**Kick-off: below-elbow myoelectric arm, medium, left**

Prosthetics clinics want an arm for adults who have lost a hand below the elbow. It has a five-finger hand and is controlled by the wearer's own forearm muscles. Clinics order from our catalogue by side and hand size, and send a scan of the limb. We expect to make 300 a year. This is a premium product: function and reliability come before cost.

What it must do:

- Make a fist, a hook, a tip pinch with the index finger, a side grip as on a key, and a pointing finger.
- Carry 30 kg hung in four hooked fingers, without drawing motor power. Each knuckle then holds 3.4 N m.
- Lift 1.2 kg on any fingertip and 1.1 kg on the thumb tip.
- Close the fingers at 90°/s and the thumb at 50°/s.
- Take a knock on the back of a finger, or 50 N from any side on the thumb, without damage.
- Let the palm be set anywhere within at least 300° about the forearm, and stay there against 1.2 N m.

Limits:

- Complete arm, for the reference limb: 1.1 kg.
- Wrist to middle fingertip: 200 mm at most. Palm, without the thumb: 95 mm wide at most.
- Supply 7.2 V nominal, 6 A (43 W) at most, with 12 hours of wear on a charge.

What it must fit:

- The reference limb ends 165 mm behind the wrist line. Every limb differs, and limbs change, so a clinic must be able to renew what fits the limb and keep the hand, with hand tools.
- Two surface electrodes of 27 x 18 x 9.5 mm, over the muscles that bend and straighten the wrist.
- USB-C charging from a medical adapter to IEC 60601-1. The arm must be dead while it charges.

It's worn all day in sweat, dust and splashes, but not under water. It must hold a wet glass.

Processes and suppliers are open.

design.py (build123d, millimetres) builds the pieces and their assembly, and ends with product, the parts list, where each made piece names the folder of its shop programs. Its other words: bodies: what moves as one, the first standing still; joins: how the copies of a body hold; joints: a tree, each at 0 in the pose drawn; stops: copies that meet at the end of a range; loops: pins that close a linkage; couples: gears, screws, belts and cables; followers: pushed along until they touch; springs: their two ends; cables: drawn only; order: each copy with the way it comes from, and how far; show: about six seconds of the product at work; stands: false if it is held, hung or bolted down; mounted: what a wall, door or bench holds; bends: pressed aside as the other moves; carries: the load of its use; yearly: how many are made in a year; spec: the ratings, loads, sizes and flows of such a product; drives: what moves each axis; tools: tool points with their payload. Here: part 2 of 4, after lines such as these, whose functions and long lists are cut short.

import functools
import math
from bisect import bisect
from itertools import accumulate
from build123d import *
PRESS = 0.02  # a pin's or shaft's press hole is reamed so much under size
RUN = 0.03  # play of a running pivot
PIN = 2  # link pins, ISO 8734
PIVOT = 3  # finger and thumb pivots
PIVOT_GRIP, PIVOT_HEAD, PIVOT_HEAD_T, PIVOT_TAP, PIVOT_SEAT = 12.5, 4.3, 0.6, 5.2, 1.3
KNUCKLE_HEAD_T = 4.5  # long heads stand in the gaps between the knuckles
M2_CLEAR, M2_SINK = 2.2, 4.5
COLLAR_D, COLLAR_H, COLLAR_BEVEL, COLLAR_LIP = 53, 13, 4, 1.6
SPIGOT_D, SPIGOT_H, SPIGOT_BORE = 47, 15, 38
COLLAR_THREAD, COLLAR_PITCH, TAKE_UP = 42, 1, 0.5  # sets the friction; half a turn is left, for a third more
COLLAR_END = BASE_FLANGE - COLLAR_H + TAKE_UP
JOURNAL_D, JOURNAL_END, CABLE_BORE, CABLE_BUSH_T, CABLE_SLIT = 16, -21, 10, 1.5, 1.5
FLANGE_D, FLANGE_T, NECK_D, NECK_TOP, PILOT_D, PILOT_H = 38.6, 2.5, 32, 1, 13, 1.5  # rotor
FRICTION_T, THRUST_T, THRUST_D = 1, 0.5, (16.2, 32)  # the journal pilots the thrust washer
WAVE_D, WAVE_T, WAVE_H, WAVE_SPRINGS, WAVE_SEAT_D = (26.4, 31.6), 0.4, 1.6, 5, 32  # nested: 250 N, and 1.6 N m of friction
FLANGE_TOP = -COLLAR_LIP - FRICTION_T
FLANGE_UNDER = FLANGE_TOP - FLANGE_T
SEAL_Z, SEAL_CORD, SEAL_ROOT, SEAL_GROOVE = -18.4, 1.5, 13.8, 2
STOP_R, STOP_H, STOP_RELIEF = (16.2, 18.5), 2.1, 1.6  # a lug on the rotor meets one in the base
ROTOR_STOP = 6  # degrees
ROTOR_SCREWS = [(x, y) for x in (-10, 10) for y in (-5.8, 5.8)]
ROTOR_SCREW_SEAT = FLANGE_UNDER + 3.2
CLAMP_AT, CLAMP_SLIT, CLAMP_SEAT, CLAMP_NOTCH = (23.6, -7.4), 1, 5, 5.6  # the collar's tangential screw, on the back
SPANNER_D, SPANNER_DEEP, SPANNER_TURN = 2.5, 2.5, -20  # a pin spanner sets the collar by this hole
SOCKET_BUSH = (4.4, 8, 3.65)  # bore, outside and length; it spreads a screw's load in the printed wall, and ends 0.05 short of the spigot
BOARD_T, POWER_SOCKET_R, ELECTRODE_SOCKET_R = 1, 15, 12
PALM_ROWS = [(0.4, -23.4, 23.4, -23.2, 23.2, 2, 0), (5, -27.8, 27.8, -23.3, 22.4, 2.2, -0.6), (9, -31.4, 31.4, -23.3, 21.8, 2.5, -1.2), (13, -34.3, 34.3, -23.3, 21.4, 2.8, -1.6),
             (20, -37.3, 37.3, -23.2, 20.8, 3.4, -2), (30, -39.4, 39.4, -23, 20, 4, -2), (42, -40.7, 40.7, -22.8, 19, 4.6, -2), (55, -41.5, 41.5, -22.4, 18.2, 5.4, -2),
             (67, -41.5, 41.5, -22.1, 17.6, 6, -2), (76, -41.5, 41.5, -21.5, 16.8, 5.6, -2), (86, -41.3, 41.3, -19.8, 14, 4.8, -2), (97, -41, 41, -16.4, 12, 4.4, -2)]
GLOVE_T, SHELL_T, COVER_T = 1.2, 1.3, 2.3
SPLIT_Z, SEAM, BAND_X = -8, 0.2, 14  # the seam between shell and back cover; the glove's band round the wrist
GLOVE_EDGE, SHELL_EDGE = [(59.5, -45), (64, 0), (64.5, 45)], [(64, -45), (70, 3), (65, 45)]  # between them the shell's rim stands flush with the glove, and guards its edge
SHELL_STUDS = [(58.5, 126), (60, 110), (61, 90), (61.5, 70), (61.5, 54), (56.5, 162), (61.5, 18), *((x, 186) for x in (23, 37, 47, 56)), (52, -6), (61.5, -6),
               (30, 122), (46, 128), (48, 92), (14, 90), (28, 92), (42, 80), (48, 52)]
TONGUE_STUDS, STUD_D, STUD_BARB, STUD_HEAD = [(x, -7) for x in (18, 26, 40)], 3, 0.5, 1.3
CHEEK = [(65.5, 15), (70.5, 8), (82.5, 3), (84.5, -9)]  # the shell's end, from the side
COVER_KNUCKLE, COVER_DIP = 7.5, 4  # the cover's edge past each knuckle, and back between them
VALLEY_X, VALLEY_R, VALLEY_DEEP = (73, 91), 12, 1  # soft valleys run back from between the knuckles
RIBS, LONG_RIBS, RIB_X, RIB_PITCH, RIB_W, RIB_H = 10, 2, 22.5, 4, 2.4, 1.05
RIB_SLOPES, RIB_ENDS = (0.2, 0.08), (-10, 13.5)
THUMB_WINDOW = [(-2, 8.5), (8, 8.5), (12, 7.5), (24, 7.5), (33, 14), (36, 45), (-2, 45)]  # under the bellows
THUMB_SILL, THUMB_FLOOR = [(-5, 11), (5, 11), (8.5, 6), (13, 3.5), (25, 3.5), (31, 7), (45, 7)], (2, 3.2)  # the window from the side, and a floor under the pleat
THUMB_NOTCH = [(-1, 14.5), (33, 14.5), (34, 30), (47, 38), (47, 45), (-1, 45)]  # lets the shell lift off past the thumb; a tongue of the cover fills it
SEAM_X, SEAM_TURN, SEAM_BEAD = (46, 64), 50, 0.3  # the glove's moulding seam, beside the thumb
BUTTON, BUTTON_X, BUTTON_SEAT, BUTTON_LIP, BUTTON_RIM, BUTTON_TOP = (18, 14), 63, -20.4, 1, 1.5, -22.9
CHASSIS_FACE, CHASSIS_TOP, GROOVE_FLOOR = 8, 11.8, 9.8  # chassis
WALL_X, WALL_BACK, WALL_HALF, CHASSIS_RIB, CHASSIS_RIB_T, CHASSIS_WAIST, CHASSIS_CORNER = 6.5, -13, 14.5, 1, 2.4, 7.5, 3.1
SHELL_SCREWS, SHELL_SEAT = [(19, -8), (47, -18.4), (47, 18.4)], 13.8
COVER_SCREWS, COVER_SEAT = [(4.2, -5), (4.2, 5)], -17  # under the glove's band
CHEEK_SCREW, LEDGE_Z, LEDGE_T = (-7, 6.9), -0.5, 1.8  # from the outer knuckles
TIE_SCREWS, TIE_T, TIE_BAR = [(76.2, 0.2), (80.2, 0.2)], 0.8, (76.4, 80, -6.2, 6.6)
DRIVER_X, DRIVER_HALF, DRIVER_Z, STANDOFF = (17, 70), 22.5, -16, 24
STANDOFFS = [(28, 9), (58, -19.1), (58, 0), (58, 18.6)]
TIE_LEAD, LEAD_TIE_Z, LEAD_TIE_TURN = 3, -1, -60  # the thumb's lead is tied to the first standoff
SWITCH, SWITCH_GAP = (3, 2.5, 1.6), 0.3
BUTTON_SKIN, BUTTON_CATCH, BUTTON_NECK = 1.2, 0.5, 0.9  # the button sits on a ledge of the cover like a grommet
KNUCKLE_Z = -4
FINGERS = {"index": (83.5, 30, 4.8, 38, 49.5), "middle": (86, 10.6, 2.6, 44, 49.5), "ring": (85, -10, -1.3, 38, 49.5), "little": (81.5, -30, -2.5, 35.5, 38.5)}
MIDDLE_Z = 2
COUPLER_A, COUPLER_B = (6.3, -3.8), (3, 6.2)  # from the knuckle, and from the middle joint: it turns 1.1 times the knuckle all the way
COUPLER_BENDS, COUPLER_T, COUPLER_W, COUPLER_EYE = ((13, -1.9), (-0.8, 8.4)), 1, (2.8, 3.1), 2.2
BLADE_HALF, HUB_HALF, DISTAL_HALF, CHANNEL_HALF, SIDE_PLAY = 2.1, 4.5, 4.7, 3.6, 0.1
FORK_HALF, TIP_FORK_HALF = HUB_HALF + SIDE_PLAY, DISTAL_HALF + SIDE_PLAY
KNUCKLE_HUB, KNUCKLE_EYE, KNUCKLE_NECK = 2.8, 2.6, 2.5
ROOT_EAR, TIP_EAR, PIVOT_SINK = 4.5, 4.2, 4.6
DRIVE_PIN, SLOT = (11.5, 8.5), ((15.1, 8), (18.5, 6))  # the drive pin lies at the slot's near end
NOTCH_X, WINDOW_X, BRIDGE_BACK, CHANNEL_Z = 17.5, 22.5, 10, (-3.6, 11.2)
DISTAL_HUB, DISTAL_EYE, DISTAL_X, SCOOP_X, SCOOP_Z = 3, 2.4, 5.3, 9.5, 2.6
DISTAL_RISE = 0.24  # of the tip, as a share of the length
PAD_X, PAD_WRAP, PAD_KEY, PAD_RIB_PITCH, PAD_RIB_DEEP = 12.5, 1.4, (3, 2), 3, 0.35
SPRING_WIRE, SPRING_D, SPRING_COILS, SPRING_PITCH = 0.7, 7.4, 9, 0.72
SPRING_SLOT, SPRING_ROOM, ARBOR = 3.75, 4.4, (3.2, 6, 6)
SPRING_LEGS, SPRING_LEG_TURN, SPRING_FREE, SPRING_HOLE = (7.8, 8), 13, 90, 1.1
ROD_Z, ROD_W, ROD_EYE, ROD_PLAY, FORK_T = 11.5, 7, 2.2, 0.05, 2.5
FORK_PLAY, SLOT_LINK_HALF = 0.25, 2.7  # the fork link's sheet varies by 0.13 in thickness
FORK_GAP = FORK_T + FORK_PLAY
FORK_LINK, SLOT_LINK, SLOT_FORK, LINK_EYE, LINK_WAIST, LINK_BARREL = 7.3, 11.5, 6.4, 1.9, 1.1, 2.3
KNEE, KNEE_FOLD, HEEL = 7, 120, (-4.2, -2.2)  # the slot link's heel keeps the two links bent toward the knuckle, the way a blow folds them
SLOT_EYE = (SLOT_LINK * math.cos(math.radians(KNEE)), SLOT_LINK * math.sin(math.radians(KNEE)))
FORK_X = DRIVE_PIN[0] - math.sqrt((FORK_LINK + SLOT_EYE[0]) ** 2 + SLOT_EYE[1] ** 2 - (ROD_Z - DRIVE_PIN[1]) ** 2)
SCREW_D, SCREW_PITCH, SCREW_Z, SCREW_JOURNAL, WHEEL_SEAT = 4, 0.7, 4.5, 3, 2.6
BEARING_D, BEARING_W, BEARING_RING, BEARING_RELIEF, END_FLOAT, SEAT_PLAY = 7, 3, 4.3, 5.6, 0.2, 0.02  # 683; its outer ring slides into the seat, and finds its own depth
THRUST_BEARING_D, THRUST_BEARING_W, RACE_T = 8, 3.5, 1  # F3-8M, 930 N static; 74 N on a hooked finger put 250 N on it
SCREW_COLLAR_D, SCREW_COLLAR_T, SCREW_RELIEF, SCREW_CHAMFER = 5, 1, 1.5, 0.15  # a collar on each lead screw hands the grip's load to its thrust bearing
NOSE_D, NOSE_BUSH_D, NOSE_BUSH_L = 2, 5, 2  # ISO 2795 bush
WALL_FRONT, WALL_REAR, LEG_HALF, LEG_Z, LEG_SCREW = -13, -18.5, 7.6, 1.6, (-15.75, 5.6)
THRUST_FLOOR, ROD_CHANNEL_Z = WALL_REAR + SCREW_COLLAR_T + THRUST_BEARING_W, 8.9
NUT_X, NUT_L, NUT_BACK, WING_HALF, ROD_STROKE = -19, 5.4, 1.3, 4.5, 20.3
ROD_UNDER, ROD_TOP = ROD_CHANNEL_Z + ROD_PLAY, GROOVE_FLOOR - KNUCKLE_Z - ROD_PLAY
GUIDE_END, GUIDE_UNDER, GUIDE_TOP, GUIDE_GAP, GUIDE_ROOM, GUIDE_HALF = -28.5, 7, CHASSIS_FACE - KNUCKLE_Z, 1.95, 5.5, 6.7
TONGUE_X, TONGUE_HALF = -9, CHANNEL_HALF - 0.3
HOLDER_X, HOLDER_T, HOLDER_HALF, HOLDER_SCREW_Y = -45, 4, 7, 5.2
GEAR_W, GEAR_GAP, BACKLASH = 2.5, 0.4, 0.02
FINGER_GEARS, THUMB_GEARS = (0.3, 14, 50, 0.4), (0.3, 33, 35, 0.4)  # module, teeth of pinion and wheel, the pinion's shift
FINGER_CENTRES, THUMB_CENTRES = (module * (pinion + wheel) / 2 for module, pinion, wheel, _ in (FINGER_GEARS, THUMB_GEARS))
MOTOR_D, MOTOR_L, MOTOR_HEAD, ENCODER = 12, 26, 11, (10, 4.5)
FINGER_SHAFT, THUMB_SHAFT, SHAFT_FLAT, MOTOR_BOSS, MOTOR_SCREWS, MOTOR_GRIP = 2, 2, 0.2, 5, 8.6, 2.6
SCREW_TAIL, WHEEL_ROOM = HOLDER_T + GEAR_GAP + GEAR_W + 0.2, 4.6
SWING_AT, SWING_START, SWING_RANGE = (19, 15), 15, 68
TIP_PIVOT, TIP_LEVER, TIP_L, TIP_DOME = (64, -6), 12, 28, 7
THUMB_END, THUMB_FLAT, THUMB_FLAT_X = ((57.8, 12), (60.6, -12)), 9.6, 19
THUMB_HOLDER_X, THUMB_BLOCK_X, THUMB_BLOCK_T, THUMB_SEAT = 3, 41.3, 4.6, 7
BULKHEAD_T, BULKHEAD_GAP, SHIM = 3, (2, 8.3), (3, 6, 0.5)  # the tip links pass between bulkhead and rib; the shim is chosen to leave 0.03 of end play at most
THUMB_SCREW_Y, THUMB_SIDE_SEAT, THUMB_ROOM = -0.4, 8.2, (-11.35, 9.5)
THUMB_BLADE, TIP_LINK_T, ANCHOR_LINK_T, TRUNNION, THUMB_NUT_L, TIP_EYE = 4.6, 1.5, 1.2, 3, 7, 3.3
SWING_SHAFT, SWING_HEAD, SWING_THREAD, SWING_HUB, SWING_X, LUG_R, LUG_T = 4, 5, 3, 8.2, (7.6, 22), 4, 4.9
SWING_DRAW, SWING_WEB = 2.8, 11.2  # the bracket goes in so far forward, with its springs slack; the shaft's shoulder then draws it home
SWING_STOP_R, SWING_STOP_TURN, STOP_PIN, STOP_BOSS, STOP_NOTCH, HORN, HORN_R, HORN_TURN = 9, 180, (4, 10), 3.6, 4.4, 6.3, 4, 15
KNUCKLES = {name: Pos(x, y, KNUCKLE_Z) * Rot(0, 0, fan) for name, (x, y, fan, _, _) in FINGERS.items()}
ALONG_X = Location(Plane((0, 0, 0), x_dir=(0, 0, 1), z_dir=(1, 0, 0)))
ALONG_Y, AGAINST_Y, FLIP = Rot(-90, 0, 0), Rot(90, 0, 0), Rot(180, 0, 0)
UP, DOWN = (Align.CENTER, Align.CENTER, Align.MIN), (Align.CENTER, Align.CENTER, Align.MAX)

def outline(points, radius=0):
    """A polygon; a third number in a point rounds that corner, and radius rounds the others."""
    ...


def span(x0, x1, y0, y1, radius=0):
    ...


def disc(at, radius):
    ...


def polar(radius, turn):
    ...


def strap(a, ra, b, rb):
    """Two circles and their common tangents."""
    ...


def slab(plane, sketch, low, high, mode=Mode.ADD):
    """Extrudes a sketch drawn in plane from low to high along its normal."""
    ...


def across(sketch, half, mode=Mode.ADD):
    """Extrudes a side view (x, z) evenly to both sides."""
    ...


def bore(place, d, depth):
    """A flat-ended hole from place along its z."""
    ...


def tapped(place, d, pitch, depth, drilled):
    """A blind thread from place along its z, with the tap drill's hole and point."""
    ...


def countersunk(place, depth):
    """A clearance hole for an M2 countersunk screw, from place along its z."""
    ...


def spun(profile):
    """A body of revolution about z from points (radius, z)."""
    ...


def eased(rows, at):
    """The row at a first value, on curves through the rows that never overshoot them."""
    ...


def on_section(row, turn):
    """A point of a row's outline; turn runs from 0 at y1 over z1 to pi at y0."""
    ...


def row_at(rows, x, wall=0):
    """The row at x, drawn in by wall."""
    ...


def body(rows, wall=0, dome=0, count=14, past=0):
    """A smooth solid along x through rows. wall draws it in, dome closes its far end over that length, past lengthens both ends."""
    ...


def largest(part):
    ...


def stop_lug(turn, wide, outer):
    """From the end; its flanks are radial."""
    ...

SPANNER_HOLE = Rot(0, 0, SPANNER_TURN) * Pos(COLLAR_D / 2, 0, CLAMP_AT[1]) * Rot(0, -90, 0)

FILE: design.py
def make_wrist_collar():
    end, r, neck = COLLAR_END, COLLAR_THREAD / 2, NECK_D / 2 + 0.1
    y, z = CLAMP_AT
    with BuildPart() as collar:
        add(spun([(r, end), (COLLAR_D / 2 - 0.3, end), (COLLAR_D / 2, end + 0.3), (COLLAR_D / 2, -COLLAR_BEVEL), (SPIGOT_D / 2, 0), (neck, 0), (neck, -COLLAR_LIP),
                  (r + 0.1, -COLLAR_LIP), (r + 0.1, -COLLAR_LIP - 2.5), (r, -COLLAR_LIP - 2.5)]))
        slab(Plane.XY, span(-CLAMP_SLIT / 2, CLAMP_SLIT / 2, -COLLAR_D, 0), end, 0, Mode.SUBTRACT)
        slab(Plane.XZ, span(-20, -CLAMP_SEAT, z - CLAMP_NOTCH / 2, z + CLAMP_NOTCH / 2, 0.75), y - 2, COLLAR_D, Mode.SUBTRACT)  # takes the screw's head
        bore(Pos(0, -y, z) * Rot(0, -90, 0), M2_CLEAR, CLAMP_SEAT)
        tapped(Pos(CLAMP_SLIT / 2, -y, z) * Rot(0, 90, 0), 2, 0.4, 5.2, 6.4)
        r = SPANNER_D / 2
        add(spun([(0, -1), (r, -1), (r, SPANNER_DEEP), (0, SPANNER_DEEP + 0.6 * r)]).moved(SPANNER_HOLE), mode=Mode.SUBTRACT)
    return collar.part


def make_wrist_rotor():
    r, top = JOURNAL_D / 2 - RUN / 2, NECK_TOP + PILOT_H
    with BuildPart() as rotor:
        add(spun([(CABLE_BORE / 2, JOURNAL_END), (r - 0.4, JOURNAL_END), (r, JOURNAL_END + 0.8), (r, SEAL_Z - SEAL_GROOVE / 2), (SEAL_ROOT / 2, SEAL_Z - SEAL_GROOVE / 2),
                  (SEAL_ROOT / 2, SEAL_Z + SEAL_GROOVE / 2), (r, SEAL_Z + SEAL_GROOVE / 2), (r, FLANGE_UNDER), (FLANGE_D / 2, FLANGE_UNDER), (FLANGE_D / 2, FLANGE_TOP),
                  (NECK_D / 2, FLANGE_TOP), (NECK_D / 2, NECK_TOP - 0.3), (NECK_D / 2 - 0.3, NECK_TOP), (PILOT_D / 2 - RUN, NECK_TOP), (PILOT_D / 2 - RUN, top - 0.3),
                  (PILOT_D / 2 - RUN - 0.3, top), (CABLE_BORE / 2, top)]))
        for x, y in ROTOR_SCREWS:
            bore(Pos(x, y, FLANGE_UNDER), 3.4, NECK_TOP - FLANGE_UNDER)
            bore(Pos(x, y, FLANGE_UNDER), 6, ROTOR_SCREW_SEAT - FLANGE_UNDER)
        slab(Plane.XY, stop_lug(-90, ROTOR_STOP, STOP_R[1]), FLANGE_UNDER - STOP_H, FLANGE_UNDER)
    return rotor.part


def ring(inner, outer, high):
    with BuildPart() as washer:
        Cylinder(outer / 2, high, align=UP)
        Cylinder(inner / 2, high, align=UP, mode=Mode.SUBTRACT)
    return washer.part


def make_cable_bush():
    """Lines the way of the wrist lead. It is slit, and is sprung over the lead once the plug has passed the bare bore."""
    r, inner, flange, end = CABLE_BORE / 2 + 0.025, CABLE_BORE / 2 - CABLE_BUSH_T, JOURNAL_END - CABLE_BUSH_T, WALL_X + 0.5
    with BuildPart() as bush:
        add(spun([(inner + 0.6, flange), (r + 1.5, flange), (r + 1.5, JOURNAL_END), (r, JOURNAL_END), (r, JOURNAL_END + 8), (r - 0.1, JOURNAL_END + 8.5), (r - 0.1, end - 0.4), (r - 0.4, end),
                  (inner + 0.6, end), (inner, end - 0.6), (inner, flange + 0.6)]))
        slab(Plane.XY, span(0, CABLE_BORE, -CABLE_SLIT / 2, CABLE_SLIT / 2), flange, end, Mode.SUBTRACT)
    return bush.part


def make_friction_washer():
    return ring(NECK_D + 0.3, FLANGE_D, FRICTION_T)


def make_thrust_washer():
    return ring(*THRUST_D, THRUST_T)


def make_socket_bush():
    return ring(*SOCKET_BUSH)


def make_wave_spring():
    wave = (WAVE_H - WAVE_T) / 2
    rim = lambda d: Edge.make_spline([(d / 2 * math.cos(a), d / 2 * math.sin(a), wave + wave * math.cos(3 * a)) for a in (math.radians(10 * i) for i in range(36))], periodic=True)
    with BuildPart() as spring:
        extrude(Face.make_surface_from_curves(rim(WAVE_D[0]), rim(WAVE_D[1])), amount=WAVE_T, dir=(0, 0, 1))
    return spring.part


def make_o_ring():
    with BuildPart() as seal:
        Torus(SEAL_ROOT / 2 + SEAL_CORD / 2 - 0.15, SEAL_CORD / 2)
    return seal.part


# ==== Palm

def in_palm(finger, x, y):
    """A point of a finger's frame, seen on the palm."""
    p = (KNUCKLES[finger] * Pos(x, y, 0)).position
    return p.X, p.Y


KNUCKLE_SCREWS, HOLDER_SCREWS = ([in_palm(f, x, s * y) for f in FINGERS for s in (1, -1)] for x, y in (LEG_SCREW, (HOLDER_X - HOLDER_T / 2, HOLDER_SCREW_Y)))
CHEEK_SCREWS = [in_palm("index", *CHEEK_SCREW), in_palm("little", CHEEK_SCREW[0], -CHEEK_SCREW[1])]
SWING_STOP = tuple(a + b for a, b in zip(SWING_AT, polar(SWING_STOP_R, SWING_STOP_TURN)))
TIE_Z = KNUCKLE_Z + KNUCKLE_NECK
LUG_X = (SWING_X[1] + SWING_DRAW, SWING_X[1] + SWING_DRAW + LUG_T)


def chassis_plan():
    rear, guard, side = HOLDER_X - HOLDER_T - 1, HOLDER_X - SCREW_TAIL - 2.6, LEG_HALF + 0.6  # the guard keeps the bellows off the index finger's wheel
    front = [in_palm(f, WALL_FRONT - 0.3, y) for f in reversed(FINGERS) for y in (-side, side)]
    lug = SWING_AT[0] + LUG_R
    return outline([(NECK_TOP, -WALL_HALF), (WALL_X, -WALL_HALF), (22, -23, 10), (*in_palm("little", rear, -side), 2), (*front[0], 1), *((*p, 1) for p in front[1:-1]), (*front[-1], 1),
                    (*in_palm("index", rear - 1, side), 2), (*in_palm("index", guard, WHEEL_ROOM), 2), (in_palm("index", guard, 0)[0], lug, CHASSIS_CORNER), (LUG_X[0], lug),
                    (LUG_X[0], CHASSIS_WAIST, CHASSIS_CORNER), (WALL_X, CHASSIS_WAIST, CHASSIS_CORNER), (WALL_X, WALL_HALF), (NECK_TOP, WALL_HALF)])


def rear_wall():
    (y, z), stop = SWING_AT, SWING_STOP[0] - STOP_BOSS
    return outline([(-WALL_HALF, WALL_BACK, 4), (WALL_HALF, WALL_BACK, 4), (WALL_HALF, 3, 4), (y + LUG_R, CHASSIS_TOP), (y + LUG_R, z + LUG_R, LUG_R - 0.1), (stop, z + LUG_R, STOP_BOSS),
                    (stop, CHASSIS_TOP), (-WALL_HALF, CHASSIS_TOP)])


def make_chassis():
    y, z = SWING_AT
    with BuildPart() as chassis:
        slab(Plane.XY, chassis_plan(), CHASSIS_FACE, CHASSIS_TOP)
        slab(Plane.YZ, rear_wall(), NECK_TOP, WALL_X)
        slab(Plane.YZ, span(y - LUG_R, y + LUG_R, CHASSIS_TOP, z + LUG_R), *LUG_X)
        bays = [span(WALL_X, 40, *sides, CHASSIS_CORNER) for sides in ((CHASSIS_RIB_T - WALL_HALF, CHASSIS_WAIST - CHASSIS_RIB_T), (CHASSIS_WAIST, 30))]
        slab(Plane.XY, span(WALL_X - 1, SWING_X[1], -WALL_HALF, WALL_HALF) - bays, CHASSIS_RIB, CHASSIS_FACE)  # two ribs
        for place in KNUCKLES.values():
            floor = Plane(place * Pos(0, 0, -KNUCKLE_Z))
            slab(floor, span(HOLDER_X - SCREW_TAIL - 1.6, 0, -ROD_W / 2 - ROD_PLAY, ROD_W / 2 + ROD_PLAY, 1.6), CHASSIS_FACE - 1, GROOVE_FLOOR, Mode.SUBTRACT)  # guides the nut rod
            slab(floor, span(HOLDER_X - SCREW_TAIL - 1.6, HOLDER_X - HOLDER_T + 0.6, -WHEEL_ROOM, WHEEL_ROOM, 1.6), CHASSIS_FACE - 1, GROOVE_FLOOR, Mode.SUBTRACT)  # clears the wheel
            slab(floor, span(WALL_REAR - 1.6, 0, -LEG_HALF - 0.05, LEG_HALF + 0.05, 1.6), CHASSIS_FACE - 1, GROOVE_FLOOR, Mode.SUBTRACT)  # seats the knuckle base
            slab(floor, span(WALL_REAR - 2.5, 0, -3.1, 3.1, 1.6), CHASSIS_FACE, CHASSIS_TOP, Mode.SUBTRACT)  # the links rise into it
        for x, y_ in KNUCKLE_SCREWS + HOLDER_SCREWS:
            countersunk(Pos(x, y_, CHASSIS_TOP) * FLIP, CHASSIS_TOP - CHASSIS_FACE)
        for x, y_ in STANDOFFS + SHELL_SCREWS:
            bore(Pos(x, y_, CHASSIS_FACE), 2, CHASSIS_TOP - CHASSIS_FACE)  # M2
        for x, y_ in COVER_SCREWS:
            tapped(Pos(x, y_, WALL_BACK), 2, 0.4, 4.8, 6)
        end = Pos(NECK_TOP, 0, 0)
        bore(end * ALONG_X, CABLE_BORE, WALL_X + CHASSIS_CORNER - NECK_TOP)
        bore(end * ALONG_X, PILOT_D, PILOT_H + 0.3)
        for y_, z_ in ROTOR_SCREWS:
            bore(end * Pos(0, y_, z_) * ALONG_X, 3, WALL_X + CHASSIS_CORNER - NECK_TOP)  # M3
        bore(end * Pos(0, y, z) * ALONG_X, SWING_THREAD, WALL_X - NECK_TOP)  # M3
        bore(Pos(LUG_X[0], y, z) * ALONG_X, SWING_HEAD, LUG_T)
        bore(end * Pos(0, *SWING_STOP) * ALONG_X, STOP_PIN[0] - PRESS, WALL_X - NECK_TOP)
    return chassis.part


@functools.cache
def palm_body(wall):
    return body(PALM_ROWS, wall, count=22, past=0.3 * bool(wall))


def behind(arc):
    """The palm's plan, from the wrist up to an arc."""
    edge = [Vector(p) for p in arc]
    corners = [edge[-1], Vector(-5, edge[-1].Y), Vector(-5, edge[0].Y), edge[0]]
    return Face(Wire([Edge.make_three_point_arc(*edge), *(Edge.make_line(a, b) for a, b in zip(corners, corners[1:]))]))


def glove_reach():
    """The room that the glove covers: the palm's side, and a band round the wrist."""
    with BuildPart() as reach:
        slab(Plane.XY, behind(GLOVE_EDGE), -30, 30)
        slab(Plane.XY, span(BAND_X, 110, -32, 32, 9), -31, SPLIT_Z, Mode.SUBTRACT)
        across(outline([(BAND_X, -31), (BAND_X, SPLIT_Z, 9), (110, SPLIT_Z), (110, -31)]), 50, Mode.SUBTRACT)
    return reach.part


def thumb_window():
    with BuildPart() as window:
        slab(Plane.XY, outline(THUMB_WINDOW, 2), 0, 30)
        across(outline([*THUMB_SILL, (THUMB_SILL[-1][0], 40), (THUMB_SILL[0][0], 40)], 2), 50, Mode.INTERSECT)
    return window.part


def swing_lug():
    """The chassis's rear wall, where it stands out of the palm."""
    return Solid.extrude(Plane.YZ * rear_wall().face(), (WALL_X, 0, 0))

def rib(k):
    """A grip rib from the little finger's edge across the palm."""
    share = k / (RIBS - 1)
    slope = RIB_SLOPES[0] + (RIB_SLOPES[1] - RIB_SLOPES[0]) * share
    end = 45 if k >= RIBS - LONG_RIBS else RIB_ENDS[0] + (RIB_ENDS[1] - RIB_ENDS[0]) * k / (RIBS - LONG_RIBS - 1)

    def spot(turn, sunk):
        y = on_section(row_at(PALM_ROWS, RIB_X + k * RIB_PITCH), math.radians(turn)).Y
        return on_section(row_at(PALM_ROWS, RIB_X + k * RIB_PITCH + slope * y, sunk), math.radians(turn))

    last = next((t for t in range(172, 32, -1) if spot(t, 0).Y > end + 1), 32)
    rings = []
    for i in range(15):
        turn, size = 172 + (last - 172) * (0, *(0.04 + 0.92 * j / 12 for j in range(13)), 1)[i], 0.4 if i in (0, 14) else 1
        at, way = spot(turn, 0.05 + (1 - size)), spot(turn - 1, 0) - spot(turn + 1, 0)
        rings.append(Wire.make_ellipse(RIB_W / 2 * size, RIB_H * size, Plane(at, x_dir=way.cross(Vector(1, 0, 0)).cross(way), z_dir=way)))
    return Solid.make_loft(rings)


def glove_seam():
    stations = [SEAM_X[0] + (SEAM_X[1] - SEAM_X[0]) * k / 5 for k in range(6)]
    return Solid.make_loft([Wire.make_circle(SEAM_BEAD, Plane(on_section(row_at(PALM_ROWS, x), math.radians(SEAM_TURN)), x_dir=(0, -1, -1), z_dir=(1, 0, 0))) for x in stations])


@functools.cache
def ribbed_palm():
    return palm_body(0).fuse(*(rib(k) for k in range(RIBS))).fuse(glove_seam())


def under_glove(x, turn):
    """A frame on the face that carries the glove; z points inward."""
    on = lambda ahead, aside: on_section(row_at(PALM_ROWS, x + ahead, GLOVE_T), math.radians(turn + aside))
    return Location(Plane(on(0, 0), z_dir=(on(0.5, 0) - on(-0.5, 0)).cross(on(0, 1) - on(0, -1))))


def glove_studs():
    r = STUD_D / 2
    stud = spun([(0, -0.5), (r, -0.5), (r, SHELL_T), (r + STUD_BARB, SHELL_T), (r + STUD_BARB, SHELL_T + 0.3), (r - 0.3, SHELL_T + STUD_HEAD), (0, SHELL_T + STUD_HEAD)])
    return [stud.moved(under_glove(*at)) for at in SHELL_STUDS + TONGUE_STUDS]


def stud_holes(studs):
    for at in studs:
        bore(under_glove(*at) * Pos(0, 0, -1), STUD_D, SHELL_T + 2)


def make_glove():
    # Bellows and sleeve are moulded apart from it
    with BuildPart() as glove:
        add(ribbed_palm())
        add(glove_reach(), mode=Mode.INTERSECT)
        for taken in (palm_body(GLOVE_T), thumb_window(), swing_lug()):
            add(taken, mode=Mode.SUBTRACT)
        add(glove_studs())
    return largest(glove.part)


def housing(wall, region, bosses):
    """A piece of the palm's wall, stepped down under the glove; bosses stand in its room."""
    with BuildPart() as room:
        add(palm_body(wall))
        add(bosses, mode=Mode.SUBTRACT)
    with BuildPart() as step:
        add(glove_reach())
        add(palm_body(GLOVE_T), mode=Mode.SUBTRACT)
    with BuildPart() as piece:
        add(palm_body(0))
        add(region, mode=Mode.INTERSECT)
        add(step.part, mode=Mode.SUBTRACT)
        add(room.part, mode=Mode.SUBTRACT)
    return largest(piece.part)


def ledge_plan(finger, side):
    corners = [(WALL_FRONT + 1, HUB_HALF + 0.3), (-ROOT_EAR - 0.5, HUB_HALF + 0.3), (-ROOT_EAR - 0.5, 14), (WALL_FRONT + 1, 14)]
    return outline([in_palm(finger, x, side * y) for x, y in corners])


def make_palm_shell():
    with BuildPart() as region:
        across(outline([(-5, SPLIT_Z), (-5, 30), (CHEEK[0][0], 30), *((*p, 2) for p in CHEEK[1:-1]), (CHEEK[-1][0], SPLIT_Z)]), 50)
        slab(Plane.XY, span(GLOVE_EDGE[0][0], 110, -38.2, 38.2), 6, 31, Mode.SUBTRACT)
        slab(Plane.XY, behind(SHELL_EDGE), 0, 30)
    with BuildPart() as bosses:
        for spot in SHELL_SCREWS:
            slab(Plane.XY, disc(spot, 3.6), CHASSIS_TOP, 30)
        for finger, side in (("index", 1), ("little", -1)):
            slab(Plane.XY, ledge_plan(finger, side), LEDGE_Z - LEDGE_T, LEDGE_Z)
    with BuildPart() as shell:
        add(housing(GLOVE_T + SHELL_T, region.part, bosses.part))
        add(thumb_window(), mode=Mode.SUBTRACT)
        slab(Plane.XY, outline(THUMB_NOTCH), SPLIT_Z, 30, Mode.SUBTRACT)
        slab(Plane.XY, offset(chassis_plan(), 0.15, mode=Mode.PRIVATE), 0, CHASSIS_TOP, Mode.SUBTRACT)
        for spot in SHELL_SCREWS:
            bore(Pos(*spot, CHASSIS_TOP), M2_CLEAR + 0.2, 10)
            bore(Pos(*spot, SHELL_SEAT), 4.6, 10)
        for spot in CHEEK_SCREWS:
            bore(Pos(*spot, LEDGE_Z) * FLIP, 2, LEDGE_T)
            bore(Pos(*spot, LEDGE_Z), 3.8, 20)
        stud_holes(SHELL_STUDS)
    return largest(shell.part)


COVER_CRESTS = [in_palm(f, COVER_KNUCKLE, 0) for f in FINGERS]
COVER_DIPS = [((a[0] + b[0]) / 2 - COVER_DIP, (a[1] + b[1]) / 2) for a, b in zip(COVER_CRESTS, COVER_CRESTS[1:])]


def valley(y):
    """A round cutter that sinks into the hand's back toward its edge."""
    rings = []
    for share in (-0.1, 0.3, 0.65, 1):
        row = row_at(PALM_ROWS, VALLEY_X[0] + (VALLEY_X[1] - VALLEY_X[0]) * share)
        back = on_section(row, -math.atan2(row[2], y)).Z
        rings.append(Wire.make_circle(VALLEY_R, Plane((row[0], y, back - VALLEY_R + VALLEY_DEEP * share), x_dir=(0, 0, -1), z_dir=(1, 0, 0))))
    return Solid.make_loft(rings)


def cover_plan():
    """Scalloped round the four knuckles."""
    edge = [(CHEEK[-1][0] - 4, 44), *(p for pair in zip(COVER_CRESTS, COVER_DIPS) for p in pair), COVER_CRESTS[-1], (CHEEK[-1][0] - 3, -44)]
    corners = [edge[-1], (-5, -44), (-5, 44), edge[0]]
    return Face(Wire([Edge.make_spline(edge), *(Edge.make_line(a, b) for a, b in zip(corners, corners[1:]))]))


def button_plan(wider):
    return Face(Wire.make_ellipse(BUTTON[0] / 2 + wider, BUTTON[1] / 2 + wider))


def make_back_cover():
    edge = SWING_AT[0] + LUG_R + 0.3
    with BuildPart() as region:
        slab(Plane.XY, cover_plan(), -30, SPLIT_Z - SEAM)
        slab(Plane.XY, outline([(WALL_X + 0.3, edge), *((x - SEAM, max(y + SEAM, edge)) for x, y in THUMB_NOTCH[1:-1]), (WALL_X + 0.3, 45)]), SPLIT_Z - 1, CHASSIS_TOP)  # tongue
        add(thumb_window(), mode=Mode.SUBTRACT)
    with BuildPart() as bosses:
        slab(Plane.XY, span(WALL_X, LUG_X[1], edge, 45), *THUMB_FLOOR)
        for x, y in COVER_SCREWS:
            slab(Plane.XY, span(NECK_TOP + 0.2, x + 3.4, y - 3.4, y + 3.4, 2), -30, WALL_BACK)
        slab(Plane.XY, strap(TIE_SCREWS[0], 2, TIE_SCREWS[1], 2), -30, SPLIT_Z)
        for spot in CHEEK_SCREWS:
            slab(Plane.XY, disc(spot, 2), -30, SPLIT_Z)
    with BuildPart() as cover:
        add(housing(COVER_T, region.part, bosses.part))
        slab(Plane.XY, strap(TIE_SCREWS[0], 2, TIE_SCREWS[1], 2), SPLIT_Z - 1, TIE_Z)
        for spot in CHEEK_SCREWS:
            slab(Plane.XY, disc(spot, 2), SPLIT_Z - 1, LEDGE_Z - LEDGE_T)
            bore(Pos(*spot, LEDGE_Z - LEDGE_T) * FLIP, 1.35, 7.5)
        for spot in TIE_SCREWS:
            bore(Pos(*spot, TIE_Z) * FLIP, 1.35, 8.5)
        for spot in COVER_SCREWS:
            bore(Pos(*spot, WALL_BACK) * FLIP, M2_CLEAR + 0.2, 12)
            bore(Pos(*spot, COVER_SEAT) * FLIP, 4.4, 12)
        stud_holes(TONGUE_STUDS)
        add([valley(y) for _, y in COVER_DIPS], mode=Mode.SUBTRACT)
        seat = Plane.XY.shift_origin((BUTTON_X, 0, 0)).offset(BUTTON_SEAT)
        for wider, low, high in ((0, -8, -BUTTON_NECK), (-BUTTON_CATCH, -BUTTON_NECK, 0), (BUTTON_RIM + 0.2, 0, 3)):
            slab(seat, button_plan(wider), low, high, Mode.SUBTRACT)
    return largest(cover.part)


def make_button():
    high = BUTTON_SEAT - BUTTON_TOP
    with BuildPart() as button:
        slab(Plane.XY, button_plan(0), BUTTON_NECK, high)
        fillet(button.edges().sort_by(Axis.Z)[-1], 0.8)
        slab(Plane.XY, button_plan(0.2 - BUTTON_CATCH), 0, BUTTON_NECK)  # squeezed in the ledge, which seals it
        slab(Plane.XY, button_plan(BUTTON_RIM), -BUTTON_LIP, 0)
        slab(Plane.XY, button_plan(-BUTTON_CATCH - BUTTON_SKIN), -BUTTON_LIP, high - BUTTON_SKIN, Mode.SUBTRACT)  # leaves a skin that gives under a finger
        slab(Plane.XY, disc((0, 0), 1.5), BUTTON_SEAT + BOARD_T + SWITCH[2] + SWITCH_GAP - DRIVER_Z, high - BUTTON_SKIN)  # presses the switch
    return button.part


def make_knuckle_tie():
    with BuildPart() as tie:
        slab(Plane.XY, strap(TIE_SCREWS[0], 2, TIE_SCREWS[1], 2), 0, TIE_T)
        slab(Plane.XY, span(*TIE_BAR, 0.8), 0, TIE_T)
        for spot in TIE_SCREWS:
            bore(Pos(*spot, 0), 1.9, TIE_T)
    return tie.part


def make_standoff():
    with BuildPart() as standoff:
        with BuildSketch():
            RegularPolygon(2, 6, major_radius=False)
        extrude(amount=STANDOFF)
        Cylinder(1, 3, align=DOWN)
        bore(Pos(0, 0, STANDOFF) * FLIP, 2, 5)
    return standoff.part


def make_cable_tie():
    """As drawn tight round a standoff and the thumb's lead."""
    with BuildPart() as tie:
        slab(Plane.XY, strap((0, 0), 3.3, (-TIE_LEAD, 0), 1.8), 0, 2.5)
        slab(Plane.XY, span(2.4, 6, -2.2, 2.2), -1, 3.5)
        slab(Plane.XY, strap((0, 0), 2.3, (-TIE_LEAD, 0), 0.8), -1, 3.5, Mode.SUBTRACT)
    return tie.part


# ==== Drives

def motor_case(head, length, shaft):
    """The face lies on z = 0, the shaft points to -z. head, length: of the planetary gearbox, and of the motor behind it."""
    with BuildPart() as case:
        Cylinder(MOTOR_D / 2, head + length, align=UP)
        Cylinder(ENCODER[0] / 2, head + length + ENCODER[1], align=UP)
        Cylinder(MOTOR_BOSS / 2, 1, align=DOWN)
        add(spun([(MOTOR_D / 2 - 0.2, head - 0.2), (MOTOR_D, head - 0.2), (MOTOR_D, head + 0.2), (MOTOR_D / 2 - 0.2, head + 0.2)]), mode=Mode.SUBTRACT)
        bore(Pos(0, 0, -1), shaft + 0.04, head + length - 1)
        for y in (-MOTOR_SCREWS / 2, MOTOR_SCREWS / 2):
            bore(Pos(0, y, 0), 1.6, 3)
    return case.part


def motor_shaft(d):
    with BuildPart() as shaft:
        with Locations((0, 0, -SCREW_TAIL)):
            Cylinder(d / 2, 16, align=UP)
        slab(Plane.XY, span(d / 2 - SHAFT_FLAT, 2, -2, 2), -SCREW_TAIL, -HOLDER_T - GEAR_GAP, Mode.SUBTRACT)
    return shaft.part


def gear(module, teeth, shift, hole):
    """An involute spur gear with a tooth on +x."""
    pitch = module * teeth / 2
    base, tip, root = pitch * math.cos(math.radians(20)), pitch + module * (1 + shift), pitch - module * (1.25 - shift)
    involute = lambda r: math.tan(a := math.acos(min(base / r, 1))) - a
    half = lambda r: (module * (math.pi / 2 + 2 * shift * math.tan(math.radians(20))) - BACKLASH) / 2 / pitch + involute(pitch) - involute(r)
    at = lambda r, a: (r * math.cos(a), r * math.sin(a))
    mid, edges = (root + tip) / 2, []
    for k in range(teeth):
        a, b = 2 * math.pi * k / teeth, 2 * math.pi * (k + 1) / teeth
        edges += [Edge.make_three_point_arc(*(at(r, a - half(r)) for r in (root, mid, tip))), Edge.make_line(at(tip, a - half(tip)), at(tip, a + half(tip))),
                  Edge.make_three_point_arc(*(at(r, a + half(r)) for r in (tip, mid, root))), Edge.make_line(at(root, a + half(root)), at(root, b - half(root)))]
    with BuildPart() as wheel:
        extrude(Face(Wire(edges)), amount=GEAR_W, dir=(0, 0, 1))
        slab(Plane.XY, hole, 0, GEAR_W, Mode.SUBTRACT)
    return wheel.part


def pinion(gears, shaft):
    """Its bore fits the motor shaft's flat, with room for retaining compound."""
    module, teeth, _, shift = gears
    r = (shaft + RUN) / 2
    return gear(module, teeth, shift, disc((0, 0), r) & span(-2, r - SHAFT_FLAT, -2, 2))


def wheel(gears):
    module, _, teeth, shift = gears
    return gear(module, teeth, -shift, disc((0, 0), (WHEEL_SEAT - PRESS) / 2))


def make_finger_pinion():
    return pinion(FINGER_GEARS, FINGER_SHAFT)


def make_finger_wheel():
    return wheel(FINGER_GEARS)


def make_thumb_pinion():
    return pinion(THUMB_GEARS, THUMB_SHAFT)


def make_thumb_wheel():
    return wheel(THUMB_GEARS)


# Along each screw from its holder's face: its two shoulders; the ends of its thread; and its nose, as (radius, distance from the front shoulder)
FINGER_SHOULDERS, THUMB_SHOULDERS = (0, THRUST_FLOOR - THRUST_BEARING_W - HOLDER_X), (THRUST_BEARING_W, THUMB_BLOCK_X - THUMB_HOLDER_X - THRUST_BEARING_W - SHIM[2])
SCREW_LAND = SCREW_COLLAR_T + SCREW_RELIEF
FINGER_THREAD, THUMB_THREAD = (FINGER_SHOULDERS[0], FINGER_SHOULDERS[1] - SCREW_LAND), (THUMB_SHOULDERS[0] + SCREW_LAND, THUMB_SHOULDERS[1])
FINGER_NOSE, THUMB_NOSE = ([(SCREW_JOURNAL / 2, bush - 0.4), ((NOSE_D - RUN) / 2, bush - 0.4), ((NOSE_D - RUN) / 2, bush + NOSE_BUSH_L - 0.5), (NOSE_D / 2 - 0.15, bush + NOSE_BUSH_L - 0.2)]
                           for bush in (THRUST_BEARING_W, THRUST_BEARING_W + SHIM[2]))


def screw_shoulder(shoulder, thread_end, way):
    """From a journal up to the thread, which lies that way; where it ends short of the shoulder, a collar and a relief stand between."""
    r, j, c, back = SCREW_D / 2, SCREW_JOURNAL / 2, SCREW_COLLAR_D / 2, shoulder + way * SCREW_COLLAR_T
    collar = [(j, shoulder), (c, shoulder), (c, back), (j, back)] if thread_end != shoulder else []
    return [*collar, (j, thread_end), (r - SCREW_CHAMFER, thread_end), (r, thread_end + way * SCREW_CHAMFER)]


def screw_ends(shoulders, threaded, nose):
    """The tail's and the nose's profile, each from its tip to the M4 thread; the wheel's seat is knurled."""
    j, w, seat = SCREW_JOURNAL / 2, WHEEL_SEAT / 2, -HOLDER_T - GEAR_GAP
    return ([(w - 0.2, -SCREW_TAIL), (w, 0.3 - SCREW_TAIL), (w, seat), (j, seat), *screw_shoulder(shoulders[0], threaded[0], 1)],
            [*((radius, shoulders[1] + along) for radius, along in nose[::-1]), *screw_shoulder(shoulders[1], threaded[1], -1)])


def lead_screw(shoulders, threaded, nose):
    rear, front = screw_ends(shoulders, threaded, nose)
    with BuildPart() as screw:
        add(spun([(0, rear[0][1]), *rear, *front[::-1], (0, front[0][1])]))
    return screw.part


def make_finger_screw():
    return lead_screw(FINGER_SHOULDERS, FINGER_THREAD, FINGER_NOSE)


def make_thumb_screw():
    return lead_screw(THUMB_SHOULDERS, THUMB_THREAD, THUMB_NOSE)


def make_thrust_race():
    """The housing washer of a thrust bearing, whose shaft washer lies on z = 0."""
    with BuildPart() as race:
        slab(Plane.XY, disc((0, 0), THRUST_BEARING_D / 2), THRUST_BEARING_W - RACE_T, THRUST_BEARING_W)
        bore(Pos(), SCREW_JOURNAL + 0.2, THRUST_BEARING_W)
    return race.part


def make_thrust_runner():
    """Its shaft washer, with the ball cage."""
    r, j, top = THRUST_BEARING_D / 2 - 0.1, SCREW_JOURNAL / 2, THRUST_BEARING_W - RACE_T
    with BuildPart() as runner:
        add(spun([(j, 0), (r, 0), (r, RACE_T), (r - 0.4, RACE_T), (r - 0.4, top), (j + 0.5, top), (j + 0.5, RACE_T), (j, RACE_T)]))
    return runner.part


def make_bearing_outer():
    with BuildPart() as outer:
        add(ring(BEARING_RING + 0.1, BEARING_D, BEARING_W))
        chamfer(outer.edges().filter_by(GeomType.CIRCLE).group_by(SortBy.RADIUS)[-1], 0.3)
    return outer.part


def bearing_seat(place, through):
    """A sliding seat for a 683 from place along its z, deeper than the ring; its floor clears the inner ring."""
    r, depth = (BEARING_D + SEAT_PLAY) / 2, BEARING_W + END_FLOAT
    add(spun([(0, 0), (r + 0.3, 0), (r, 0.3), (r, depth), (BEARING_RELIEF / 2, depth), (BEARING_RELIEF / 2, through), (0, through)]).moved(place), mode=Mode.SUBTRACT)


def motor_holes(centres):
    """In a holder whose face lies on z = 0: the lead screw is on the axis, the motor toward -x."""
    bore(Pos(-centres, 0, 0) * FLIP, MOTOR_BOSS + RUN, 1.2)
    bore(Pos(-centres, 0, 0) * FLIP, THUMB_SHAFT + 1, HOLDER_T)
    for y in (-MOTOR_SCREWS / 2, MOTOR_SCREWS / 2):
        bore(Pos(-centres, y, 0) * FLIP, 1.8, HOLDER_T)
        bore(Pos(-centres, y, -HOLDER_T), 3.8, HOLDER_T - MOTOR_GRIP)


HOLDER_FOOT = CHASSIS_FACE - KNUCKLE_Z - SCREW_Z


def make_motor_holder():
    tail, tongue = -FINGER_CENTRES - MOTOR_D / 2, ROD_W / 2
    with BuildPart() as holder:
        slab(Plane.XY, outline([(tail, -HOLDER_HALF, 5), (HOLDER_FOOT, -HOLDER_HALF), (HOLDER_FOOT, HOLDER_HALF), (tail, HOLDER_HALF, 5)]), -HOLDER_T, 0)
        slab(Plane.XY, span(HOLDER_FOOT, HOLDER_FOOT + 1.5, -tongue, tongue), -HOLDER_T, 0)  # lies in the chassis's groove
        bearing_seat(FLIP, HOLDER_T)
        motor_holes(FINGER_CENTRES)
        for y in (-HOLDER_SCREW_Y, HOLDER_SCREW_Y):
            tapped(Pos(HOLDER_FOOT, y, -HOLDER_T / 2) * Rot(0, -90, 0), 2, 0.4, 4.8, 6)
    return holder.part


# ==== Fingers

def make_knuckle_base():
    top, nose = GROOVE_FLOOR - KNUCKLE_Z, WALL_FRONT + 1.1
    neck = outline([(WALL_REAR, top), (WALL_REAR, LEG_Z), (WALL_FRONT - 1.3, LEG_Z, 1.5), (WALL_FRONT + 2, -7, 3), (-1.5, -7, 2), (0, 0), (0, KNUCKLE_NECK), (nose + 1.8, KNUCKLE_NECK, 1.5),
                    (nose, SCREW_Z + NOSE_BUSH_D / 2), (WALL_FRONT, ROD_CHANNEL_Z - 0.5), (WALL_FRONT, top)])
    with BuildPart() as base:
        across(neck, HUB_HALF)
        across(disc((0, 0), KNUCKLE_HUB), HUB_HALF)
        across(strap((-4, -3.5), 3.5, COUPLER_A, KNUCKLE_EYE), BLADE_HALF)
        across(span(WALL_REAR, WALL_FRONT, LEG_Z, top), LEG_HALF)
        # A tongue bears the rod close behind its fork, so that its guides carry only 1.1 times its pull; the phalanx's cheeks pass beside it
        across(outline([(WALL_FRONT, LEG_Z), (TONGUE_X + 2, LEG_Z), (TONGUE_X + 2, KNUCKLE_NECK), (TONGUE_X, KNUCKLE_NECK, 1.6), (TONGUE_X, ROD_CHANNEL_Z, 0.3),
                        (WALL_FRONT, ROD_CHANNEL_Z)]), TONGUE_HALF)
        slab(Plane.YZ, span(-ROD_W / 2 - ROD_PLAY, ROD_W / 2 + ROD_PLAY, ROD_CHANNEL_Z, top + 1), WALL_REAR, WALL_FRONT + 1, Mode.SUBTRACT)
        # Two rails bear on the chassis and carry the rod over its whole stroke, so that its nut can't cock
        across(span(GUIDE_END, WALL_REAR, GUIDE_UNDER, GUIDE_TOP), GUIDE_HALF)
        slab(Plane.XY, span(GUIDE_END - 2, WALL_REAR, -GUIDE_ROOM, GUIDE_ROOM, 1), ROD_CHANNEL_Z, top, Mode.SUBTRACT)
        slab(Plane.YZ, span(-GUIDE_GAP, GUIDE_GAP, SCREW_Z, top), GUIDE_END, THRUST_FLOOR, Mode.SUBTRACT)
        bore(Pos(GUIDE_END, 0, SCREW_Z) * ALONG_X, THRUST_BEARING_D + 0.2, THRUST_FLOOR - GUIDE_END)  # its floor takes the screw's thrust
        bore(Pos(THRUST_FLOOR, 0, SCREW_Z) * ALONG_X, NOSE_BUSH_D - PRESS, NOSE_BUSH_L)
        across(disc((0, 0), PIVOT / 2), HUB_HALF, Mode.SUBTRACT)
        across(disc(COUPLER_A, (PIN + RUN) / 2), HUB_HALF, Mode.SUBTRACT)
        for y in (-LEG_SCREW[1], LEG_SCREW[1]):
            tapped(Pos(LEG_SCREW[0], y, top) * FLIP, 2, 0.4, 4.8, 6)
    return base.part


def make_nut_rod():
    rear, end, groove, web = NUT_X - NUT_L, FORK_X + ROD_EYE, GUIDE_UNDER - 0.15, GUIDE_GAP - SIDE_PLAY
    with BuildPart() as rod:
        across(outline([(rear, NUT_BACK, 0.5), (NUT_X, NUT_BACK, 0.5), (NUT_X, ROD_UNDER), (end, ROD_UNDER, 2), (end, ROD_TOP, 2), (rear, ROD_TOP, 0.5)]), ROD_W / 2)
        across(span(rear, WALL_REAR, ROD_UNDER, GUIDE_TOP - SIDE_PLAY), WING_HALF)  # the wings stop the open finger on the knuckle base
        for low, high in ((web, ROD_W), (-ROD_W, -web)):
            slab(Plane.XZ, span(rear, NUT_X, groove, ROD_UNDER), low, high, Mode.SUBTRACT)  # grooves for the rails
        across(disc((NUT_X + 0.3, (groove + ROD_UNDER) / 2), (ROD_UNDER - groove) / 2), ROD_W / 2, Mode.SUBTRACT)  # relief
        slab(Plane.XY, span(FORK_X - 3.6, end + 3, -FORK_GAP / 2, FORK_GAP / 2, 1.1), ROD_UNDER, ROD_TOP, Mode.SUBTRACT)
        across(disc((FORK_X, ROD_Z), (PIN - PRESS) / 2), ROD_W / 2, Mode.SUBTRACT)
        bore(Pos(rear, 0, SCREW_Z) * ALONG_X, SCREW_D, NUT_L)  # M4
    return rod.part


def make_fork_link():
    with BuildPart() as link:
        slab(Plane.XY, span(0, FORK_LINK, -LINK_WAIST, LINK_WAIST), 0, FORK_T)
        for x in (0, FORK_LINK):
            slab(Plane.XY, disc((x, 0), LINK_EYE), 0, FORK_T)
            bore(Pos(x, 0, 0), PIN + RUN, FORK_T)
    return link.part


def make_slot_link():
    """x runs along the fork link, whose waist lies on the heel."""
    cheek, gap = SLOT_LINK_HALF, FORK_GAP / 2
    with BuildPart() as link:
        across(strap((0, 0), LINK_EYE, SLOT_EYE, 1.6), cheek)
        across(outline([(0, LINK_EYE), (HEEL[0], 0, 0.5), (HEEL[0], -LINK_EYE, 0.3), (0, -LINK_EYE)]), cheek)
        across(disc(SLOT_EYE, LINK_BARREL), CHANNEL_HALF - 0.2)
        slab(Plane.XY, span(HEEL[0] - 2, SLOT_FORK, -gap, gap, 1.1), -LINK_WAIST, 5, Mode.SUBTRACT)
        slab(Plane.XY, span(HEEL[1], SLOT_FORK, -gap, gap, 1.1), -3, 0, Mode.SUBTRACT)
        for at in ((0, 0), SLOT_EYE):
            across(disc(at, (PIN - PRESS) / 2), CHANNEL_HALF, Mode.SUBTRACT)
    return link.part


def slot_plan():
    """The curved slot, in which the drive pin slides when a blow folds the finger."""
    path = Edge.make_three_point_arc(DRIVE_PIN, *SLOT)
    with BuildSketch(mode=Mode.PRIVATE) as sketch:
        SlotArc(path, PIN + 0.2)
    return sketch.sketch


def proximal_side(length):
    """The phalanx from the side, before it is rounded."""
    tip, bridge = MIDDLE_Z, length - BRIDGE_BACK
    return outline([(-ROOT_EAR, ROOT_EAR, ROOT_EAR - 0.1), (-ROOT_EAR, -ROOT_EAR, ROOT_EAR - 0.1), (2, -ROOT_EAR, 2), (5, -2.3, 2), (8.4, -2.3, 2), (11, -9), (length - 7.5, -9),
                    (length - 5.5, tip - TIP_EAR, 2), (length + TIP_EAR, tip - TIP_EAR, TIP_EAR - 0.1), (length + TIP_EAR, tip + TIP_EAR, TIP_EAR - 0.1), (length - 6.5, tip + TIP_EAR, 2.5),
                    (bridge, 10, 2), (bridge, 14), (8.2, 14), (5.5, ROOT_EAR, 2)])


def proximal(length):
    rows = [(-5, -7.3, 7.3, -7.6, 10, 3.6, 0), (3, -7.5, 7.5, -7.6, 12.2, 3.2, 0.4), (10, -7.7, 7.7, -7.2, 12.6, 2.9, 1), (22, -6.9, 6.9, -6.2, 12.5, 2.8, 1.8),
            (length - 8, -7, 7, -5.3, 12.3, 3, 2), (length + 5, -7.3, 7.3, -5.2, 10.5, 3.6, 2)]
    floor, ceiling = CHANNEL_Z
    with BuildPart() as phalanx:
        add(body(rows, count=10))
        across(proximal_side(length), 9, Mode.INTERSECT)
        slab(Plane.XY, span(-9, 8, -FORK_HALF, FORK_HALF, 2), -9, 14, Mode.SUBTRACT)
        slab(Plane.XY, span(0, NOTCH_X, -CHANNEL_HALF, CHANNEL_HALF, 2), -9, 14, Mode.SUBTRACT)
        slab(Plane.XY, span(0, WINDOW_X, -CHANNEL_HALF, CHANNEL_HALF, 2), floor, 14, Mode.SUBTRACT)
        slab(Plane.YZ, span(-CHANNEL_HALF, CHANNEL_HALF, floor, ceiling, 3), WINDOW_X - 2.1, length, Mode.SUBTRACT)
        slab(Plane.XY, span(length - BRIDGE_BACK, length + 9, -CHANNEL_HALF, CHANNEL_HALF, 2), floor, 14, Mode.SUBTRACT)
        slab(Plane.XY, span(length - 6.2, length + 9, -TIP_FORK_HALF, TIP_FORK_HALF, 2), -9, 14, Mode.SUBTRACT)
        slab(Plane.XY, span(length - 8.6, length + 9, -TIP_FORK_HALF, TIP_FORK_HALF, 2), 2.4, 14, Mode.SUBTRACT)  # the coupling pin swings into it
        across(slot_plan(), 9, Mode.SUBTRACT)
        for at in ((0, 0), (length, MIDDLE_Z)):
            across(disc(at, PIVOT / 2), 9, Mode.SUBTRACT)
            for way in (ALONG_Y, AGAINST_Y):
                bore(Pos(at[0], 0, at[1]) * way * Pos(0, 0, PIVOT_GRIP / 2 - 0.02), PIVOT_SINK, 3)
    return largest(phalanx.part)


def make_proximal_phalanx():
    return proximal(FINGERS["index"][3])


def make_middle_proximal():
    return proximal(FINGERS["middle"][3])


def make_little_proximal():
    return proximal(FINGERS["little"][3])


def coupler_path(length):
    return [COUPLER_A, COUPLER_BENDS[0], (length + COUPLER_BENDS[1][0], COUPLER_BENDS[1][1]), (length + COUPLER_B[0], MIDDLE_Z + COUPLER_B[1])]

def coupler(length):
    path, radii = coupler_path(length), [COUPLER_EYE, COUPLER_W[0] / 2, COUPLER_W[1] / 2, COUPLER_EYE]
    with BuildPart() as strip:
        with BuildSketch():
            for a, ra, b, rb in zip(path, radii, path[1:], radii[1:]):
                add(strap(a, ra, b, rb))
            with Locations(path[0], path[-1]):
                Circle((PIN - PRESS) / 2, mode=Mode.SUBTRACT)
        extrude(amount=COUPLER_T, dir=(0, 0, 1))
    return strip.part


def make_coupling_link():
    return coupler(FINGERS["index"][3])


def make_middle_coupling_link():
    return coupler(FINGERS["middle"][3])


def make_little_coupling_link():
    return coupler(FINGERS["little"][3])


def distal_rows(length):
    """The outer two bones are one piece, with a fixed bend."""
    rise = DISTAL_RISE * length
    at = lambda share, half, height, thick: (share * length, -half, half, height * rise - thick, height * rise + thick, 2.4, height * rise)
    return [(DISTAL_X, -6.4, 6.4, -5.4, 6.6, 2.5, 0.6), (9, -6.8, 6.8, -5.6, 7.1, 2.5, 0.7), (14, -6.4, 6.4, -5.1, 7.1, 2.4, 1), at(0.5, 6.3, 0.2, 5.9), at(0.75, 6.1, 0.54, 5.7), at(1, 5.4, 1, 4.8)]


@functools.cache
def distal_body(length):
    return body(distal_rows(length), dome=6, count=16)


def pad_bed(length, end, lift=0):
    """The line on which the pad lies, from the side."""
    return [(x, eased(distal_rows(length), x)[6] - PAD_WRAP + lift) for x in (PAD_X, 0.48 * length, 0.68 * length, end)]


def pad_room(length):
    first, *knees, last = pad_bed(length, length + 2)
    key = pad_bed(length, length - 6, PAD_KEY[1])
    with BuildPart() as room:
        across(outline([(PAD_X, 25), (*first, 1.6), *((*p, 15) for p in knees), (last[0], last[1] + 0.8), (last[0], 25)]), 9)
        across(outline([(PAD_X - 1, -3), (PAD_X - 1, key[0][1]), *key[1:-1], (*key[-1], 1.5), (key[-1][0], -3)]), PAD_KEY[0] / 2, Mode.SUBTRACT)  # key
    return room.part


SPRING_HALF = (SPRING_COILS - SPRING_LEG_TURN / 360) * SPRING_PITCH / 2
SPRING_HOLE_Z = (math.sqrt(SPRING_HOLE ** 2 - SPRING_WIRE ** 2) - SPRING_WIRE - SPRING_D) / 2


def distal(length):
    with BuildPart() as core:
        add(distal_body(length))
        add(pad_room(length), mode=Mode.SUBTRACT)
        across(outline([(0, SCOOP_Z), (SCOOP_X, SCOOP_Z, 2), (SCOOP_X, 12), (0, 12)]), 9, Mode.SUBTRACT)
        across(strap((0, 0), DISTAL_HUB, (DISTAL_X + 1, -0.8), DISTAL_HUB), DISTAL_HALF)
        across(strap(COUPLER_B, DISTAL_EYE, (SCOOP_X - 0.5, 3.4), 3.2), BLADE_HALF)
        across(span(COUPLER_B[0] - DISTAL_EYE, COUPLER_B[0], 0, COUPLER_B[1]), BLADE_HALF)
        slab(Plane.YZ, span(-SPRING_SLOT, SPRING_SLOT, -9, SPRING_ROOM, 1.3), -6, DISTAL_X, Mode.SUBTRACT)
        across(disc((0, 0), PIVOT / 2), DISTAL_HALF, Mode.SUBTRACT)
        across(disc(COUPLER_B, (PIN + RUN) / 2), BLADE_HALF, Mode.SUBTRACT)
        bore(Pos(DISTAL_X, SPRING_HALF, SPRING_HOLE_Z) * ALONG_X, SPRING_HOLE, SPRING_LEGS[0] - DISTAL_X + 0.8)  # takes the spring's leg
    return largest(core.part)


def pad_grooves(length):
    """Shallow grooves across the pad's face."""
    cutters = []
    for k in range(int((length - PAD_X - 9) / PAD_RIB_PITCH) + 1):
        x = PAD_X + 3 + k * PAD_RIB_PITCH
        row = row_at(distal_rows(length), x + 0.4, PAD_RIB_DEEP)
        arch = [on_section((x, *row[1:]), math.radians(t)) for t in range(30, 151, 20)]
        corners = [arch[-1], Vector(x, -9, arch[-1].Z), Vector(x, -9, 25), Vector(x, 9, 25), Vector(x, 9, arch[0].Z), arch[0]]
        cutters.append(Solid.extrude(Face(Wire([Edge.make_spline(arch), *(Edge.make_line(a, b) for a, b in zip(corners, corners[1:]))])), (0.8, 0, 0)))
    return cutters


def pad(length):
    with BuildPart() as rubber:
        add(distal_body(length))
        add(pad_room(length), mode=Mode.INTERSECT)
        add(pad_grooves(length), mode=Mode.SUBTRACT)
    return largest(rubber.part)


def make_distal_phalanx():
    return distal(FINGERS["index"][4])


def make_little_distal():
    return distal(FINGERS["little"][4])


def make_finger_pad():
    return pad(FINGERS["index"][4])


def make_little_pad():
    return pad(FINGERS["little"][4])


def spring_legs():
    """Root and tip of the leg in the distal phalanx, then of the leg that bears on the proximal one."""
    r, turn = SPRING_D / 2, math.radians(SPRING_LEG_TURN)
    root = Vector(r * math.sin(turn), -SPRING_HALF, -r * math.cos(turn))
    return (Vector(0, SPRING_HALF, -r), Vector(SPRING_LEGS[0], SPRING_HALF, -r)), (root, root - Vector(math.cos(turn), 0, math.sin(turn)) * (SPRING_LEGS[1] + 1))


def make_return_spring():
    with BuildPart() as spring:
        with Locations(ALONG_Y * Pos(0, 0, -SPRING_HALF - SPRING_WIRE / 2)):
            add(ring(SPRING_D - SPRING_WIRE, SPRING_D + SPRING_WIRE, 2 * SPRING_HALF + SPRING_WIRE))
        for root, tip in spring_legs():
            with Locations(Plane(root, x_dir=(0, 1, 0), z_dir=tip - root)):
                Box(SPRING_WIRE - 0.02, SPRING_WIRE - 0.02, (tip - root).length, align=UP)
    return spring.part


def headed_pivot(head):
    """Its head bears on z = 0; an M2 screw closes the far end. The seat under the head is pressed in, and holds the pin against the driver."""
    r, seat = (PIVOT - RUN) / 2, (PIVOT + PRESS) / 2
    with BuildPart() as pin:
        add(spun([(0, head), (PIVOT_HEAD / 2 - 0.15, head), (PIVOT_HEAD / 2, head - 0.15), (PIVOT_HEAD / 2, 0), (seat, 0), (seat, -PIVOT_SEAT),
                  (r, -PIVOT_SEAT - 0.1), (r, 0.15 - PIVOT_GRIP), (r - 0.1, -PIVOT_GRIP), (0, -PIVOT_GRIP)]))
        tapped(Pos(0, 0, -PIVOT_GRIP), 2, 0.4, PIVOT_TAP - 0.6, PIVOT_TAP + 0.6)
    return pin.part


def make_pivot_pin():
    return headed_pivot(PIVOT_HEAD_T)


def make_knuckle_pin():
    return headed_pivot(KNUCKLE_HEAD_T)


# ==== Thumb

LINK_PIN = (TIP_PIVOT[0], TIP_PIVOT[1] + TIP_LEVER)
TIP_LINK_Z = THUMB_BLADE + SIDE_PLAY
ANCHOR_LINK_Z = TIP_LINK_Z + TIP_LINK_T + 0.2
CHEEK_Z = THUMB_FLAT + SIDE_PLAY
THUMB_ROOT_SCREW, THUMB_SIDE_SCREW = (THUMB_HOLDER_X - HOLDER_T / 2, THUMB_SCREW_Y), (THUMB_BLOCK_X + THUMB_BLOCK_T / 2, THUMB_SCREW_Y)


def turned_about(centre, point, angle):
    p = Vector(centre) + (Vector(point) - Vector(centre)).rotate(Axis.Z, angle)
    return p.X, p.Y
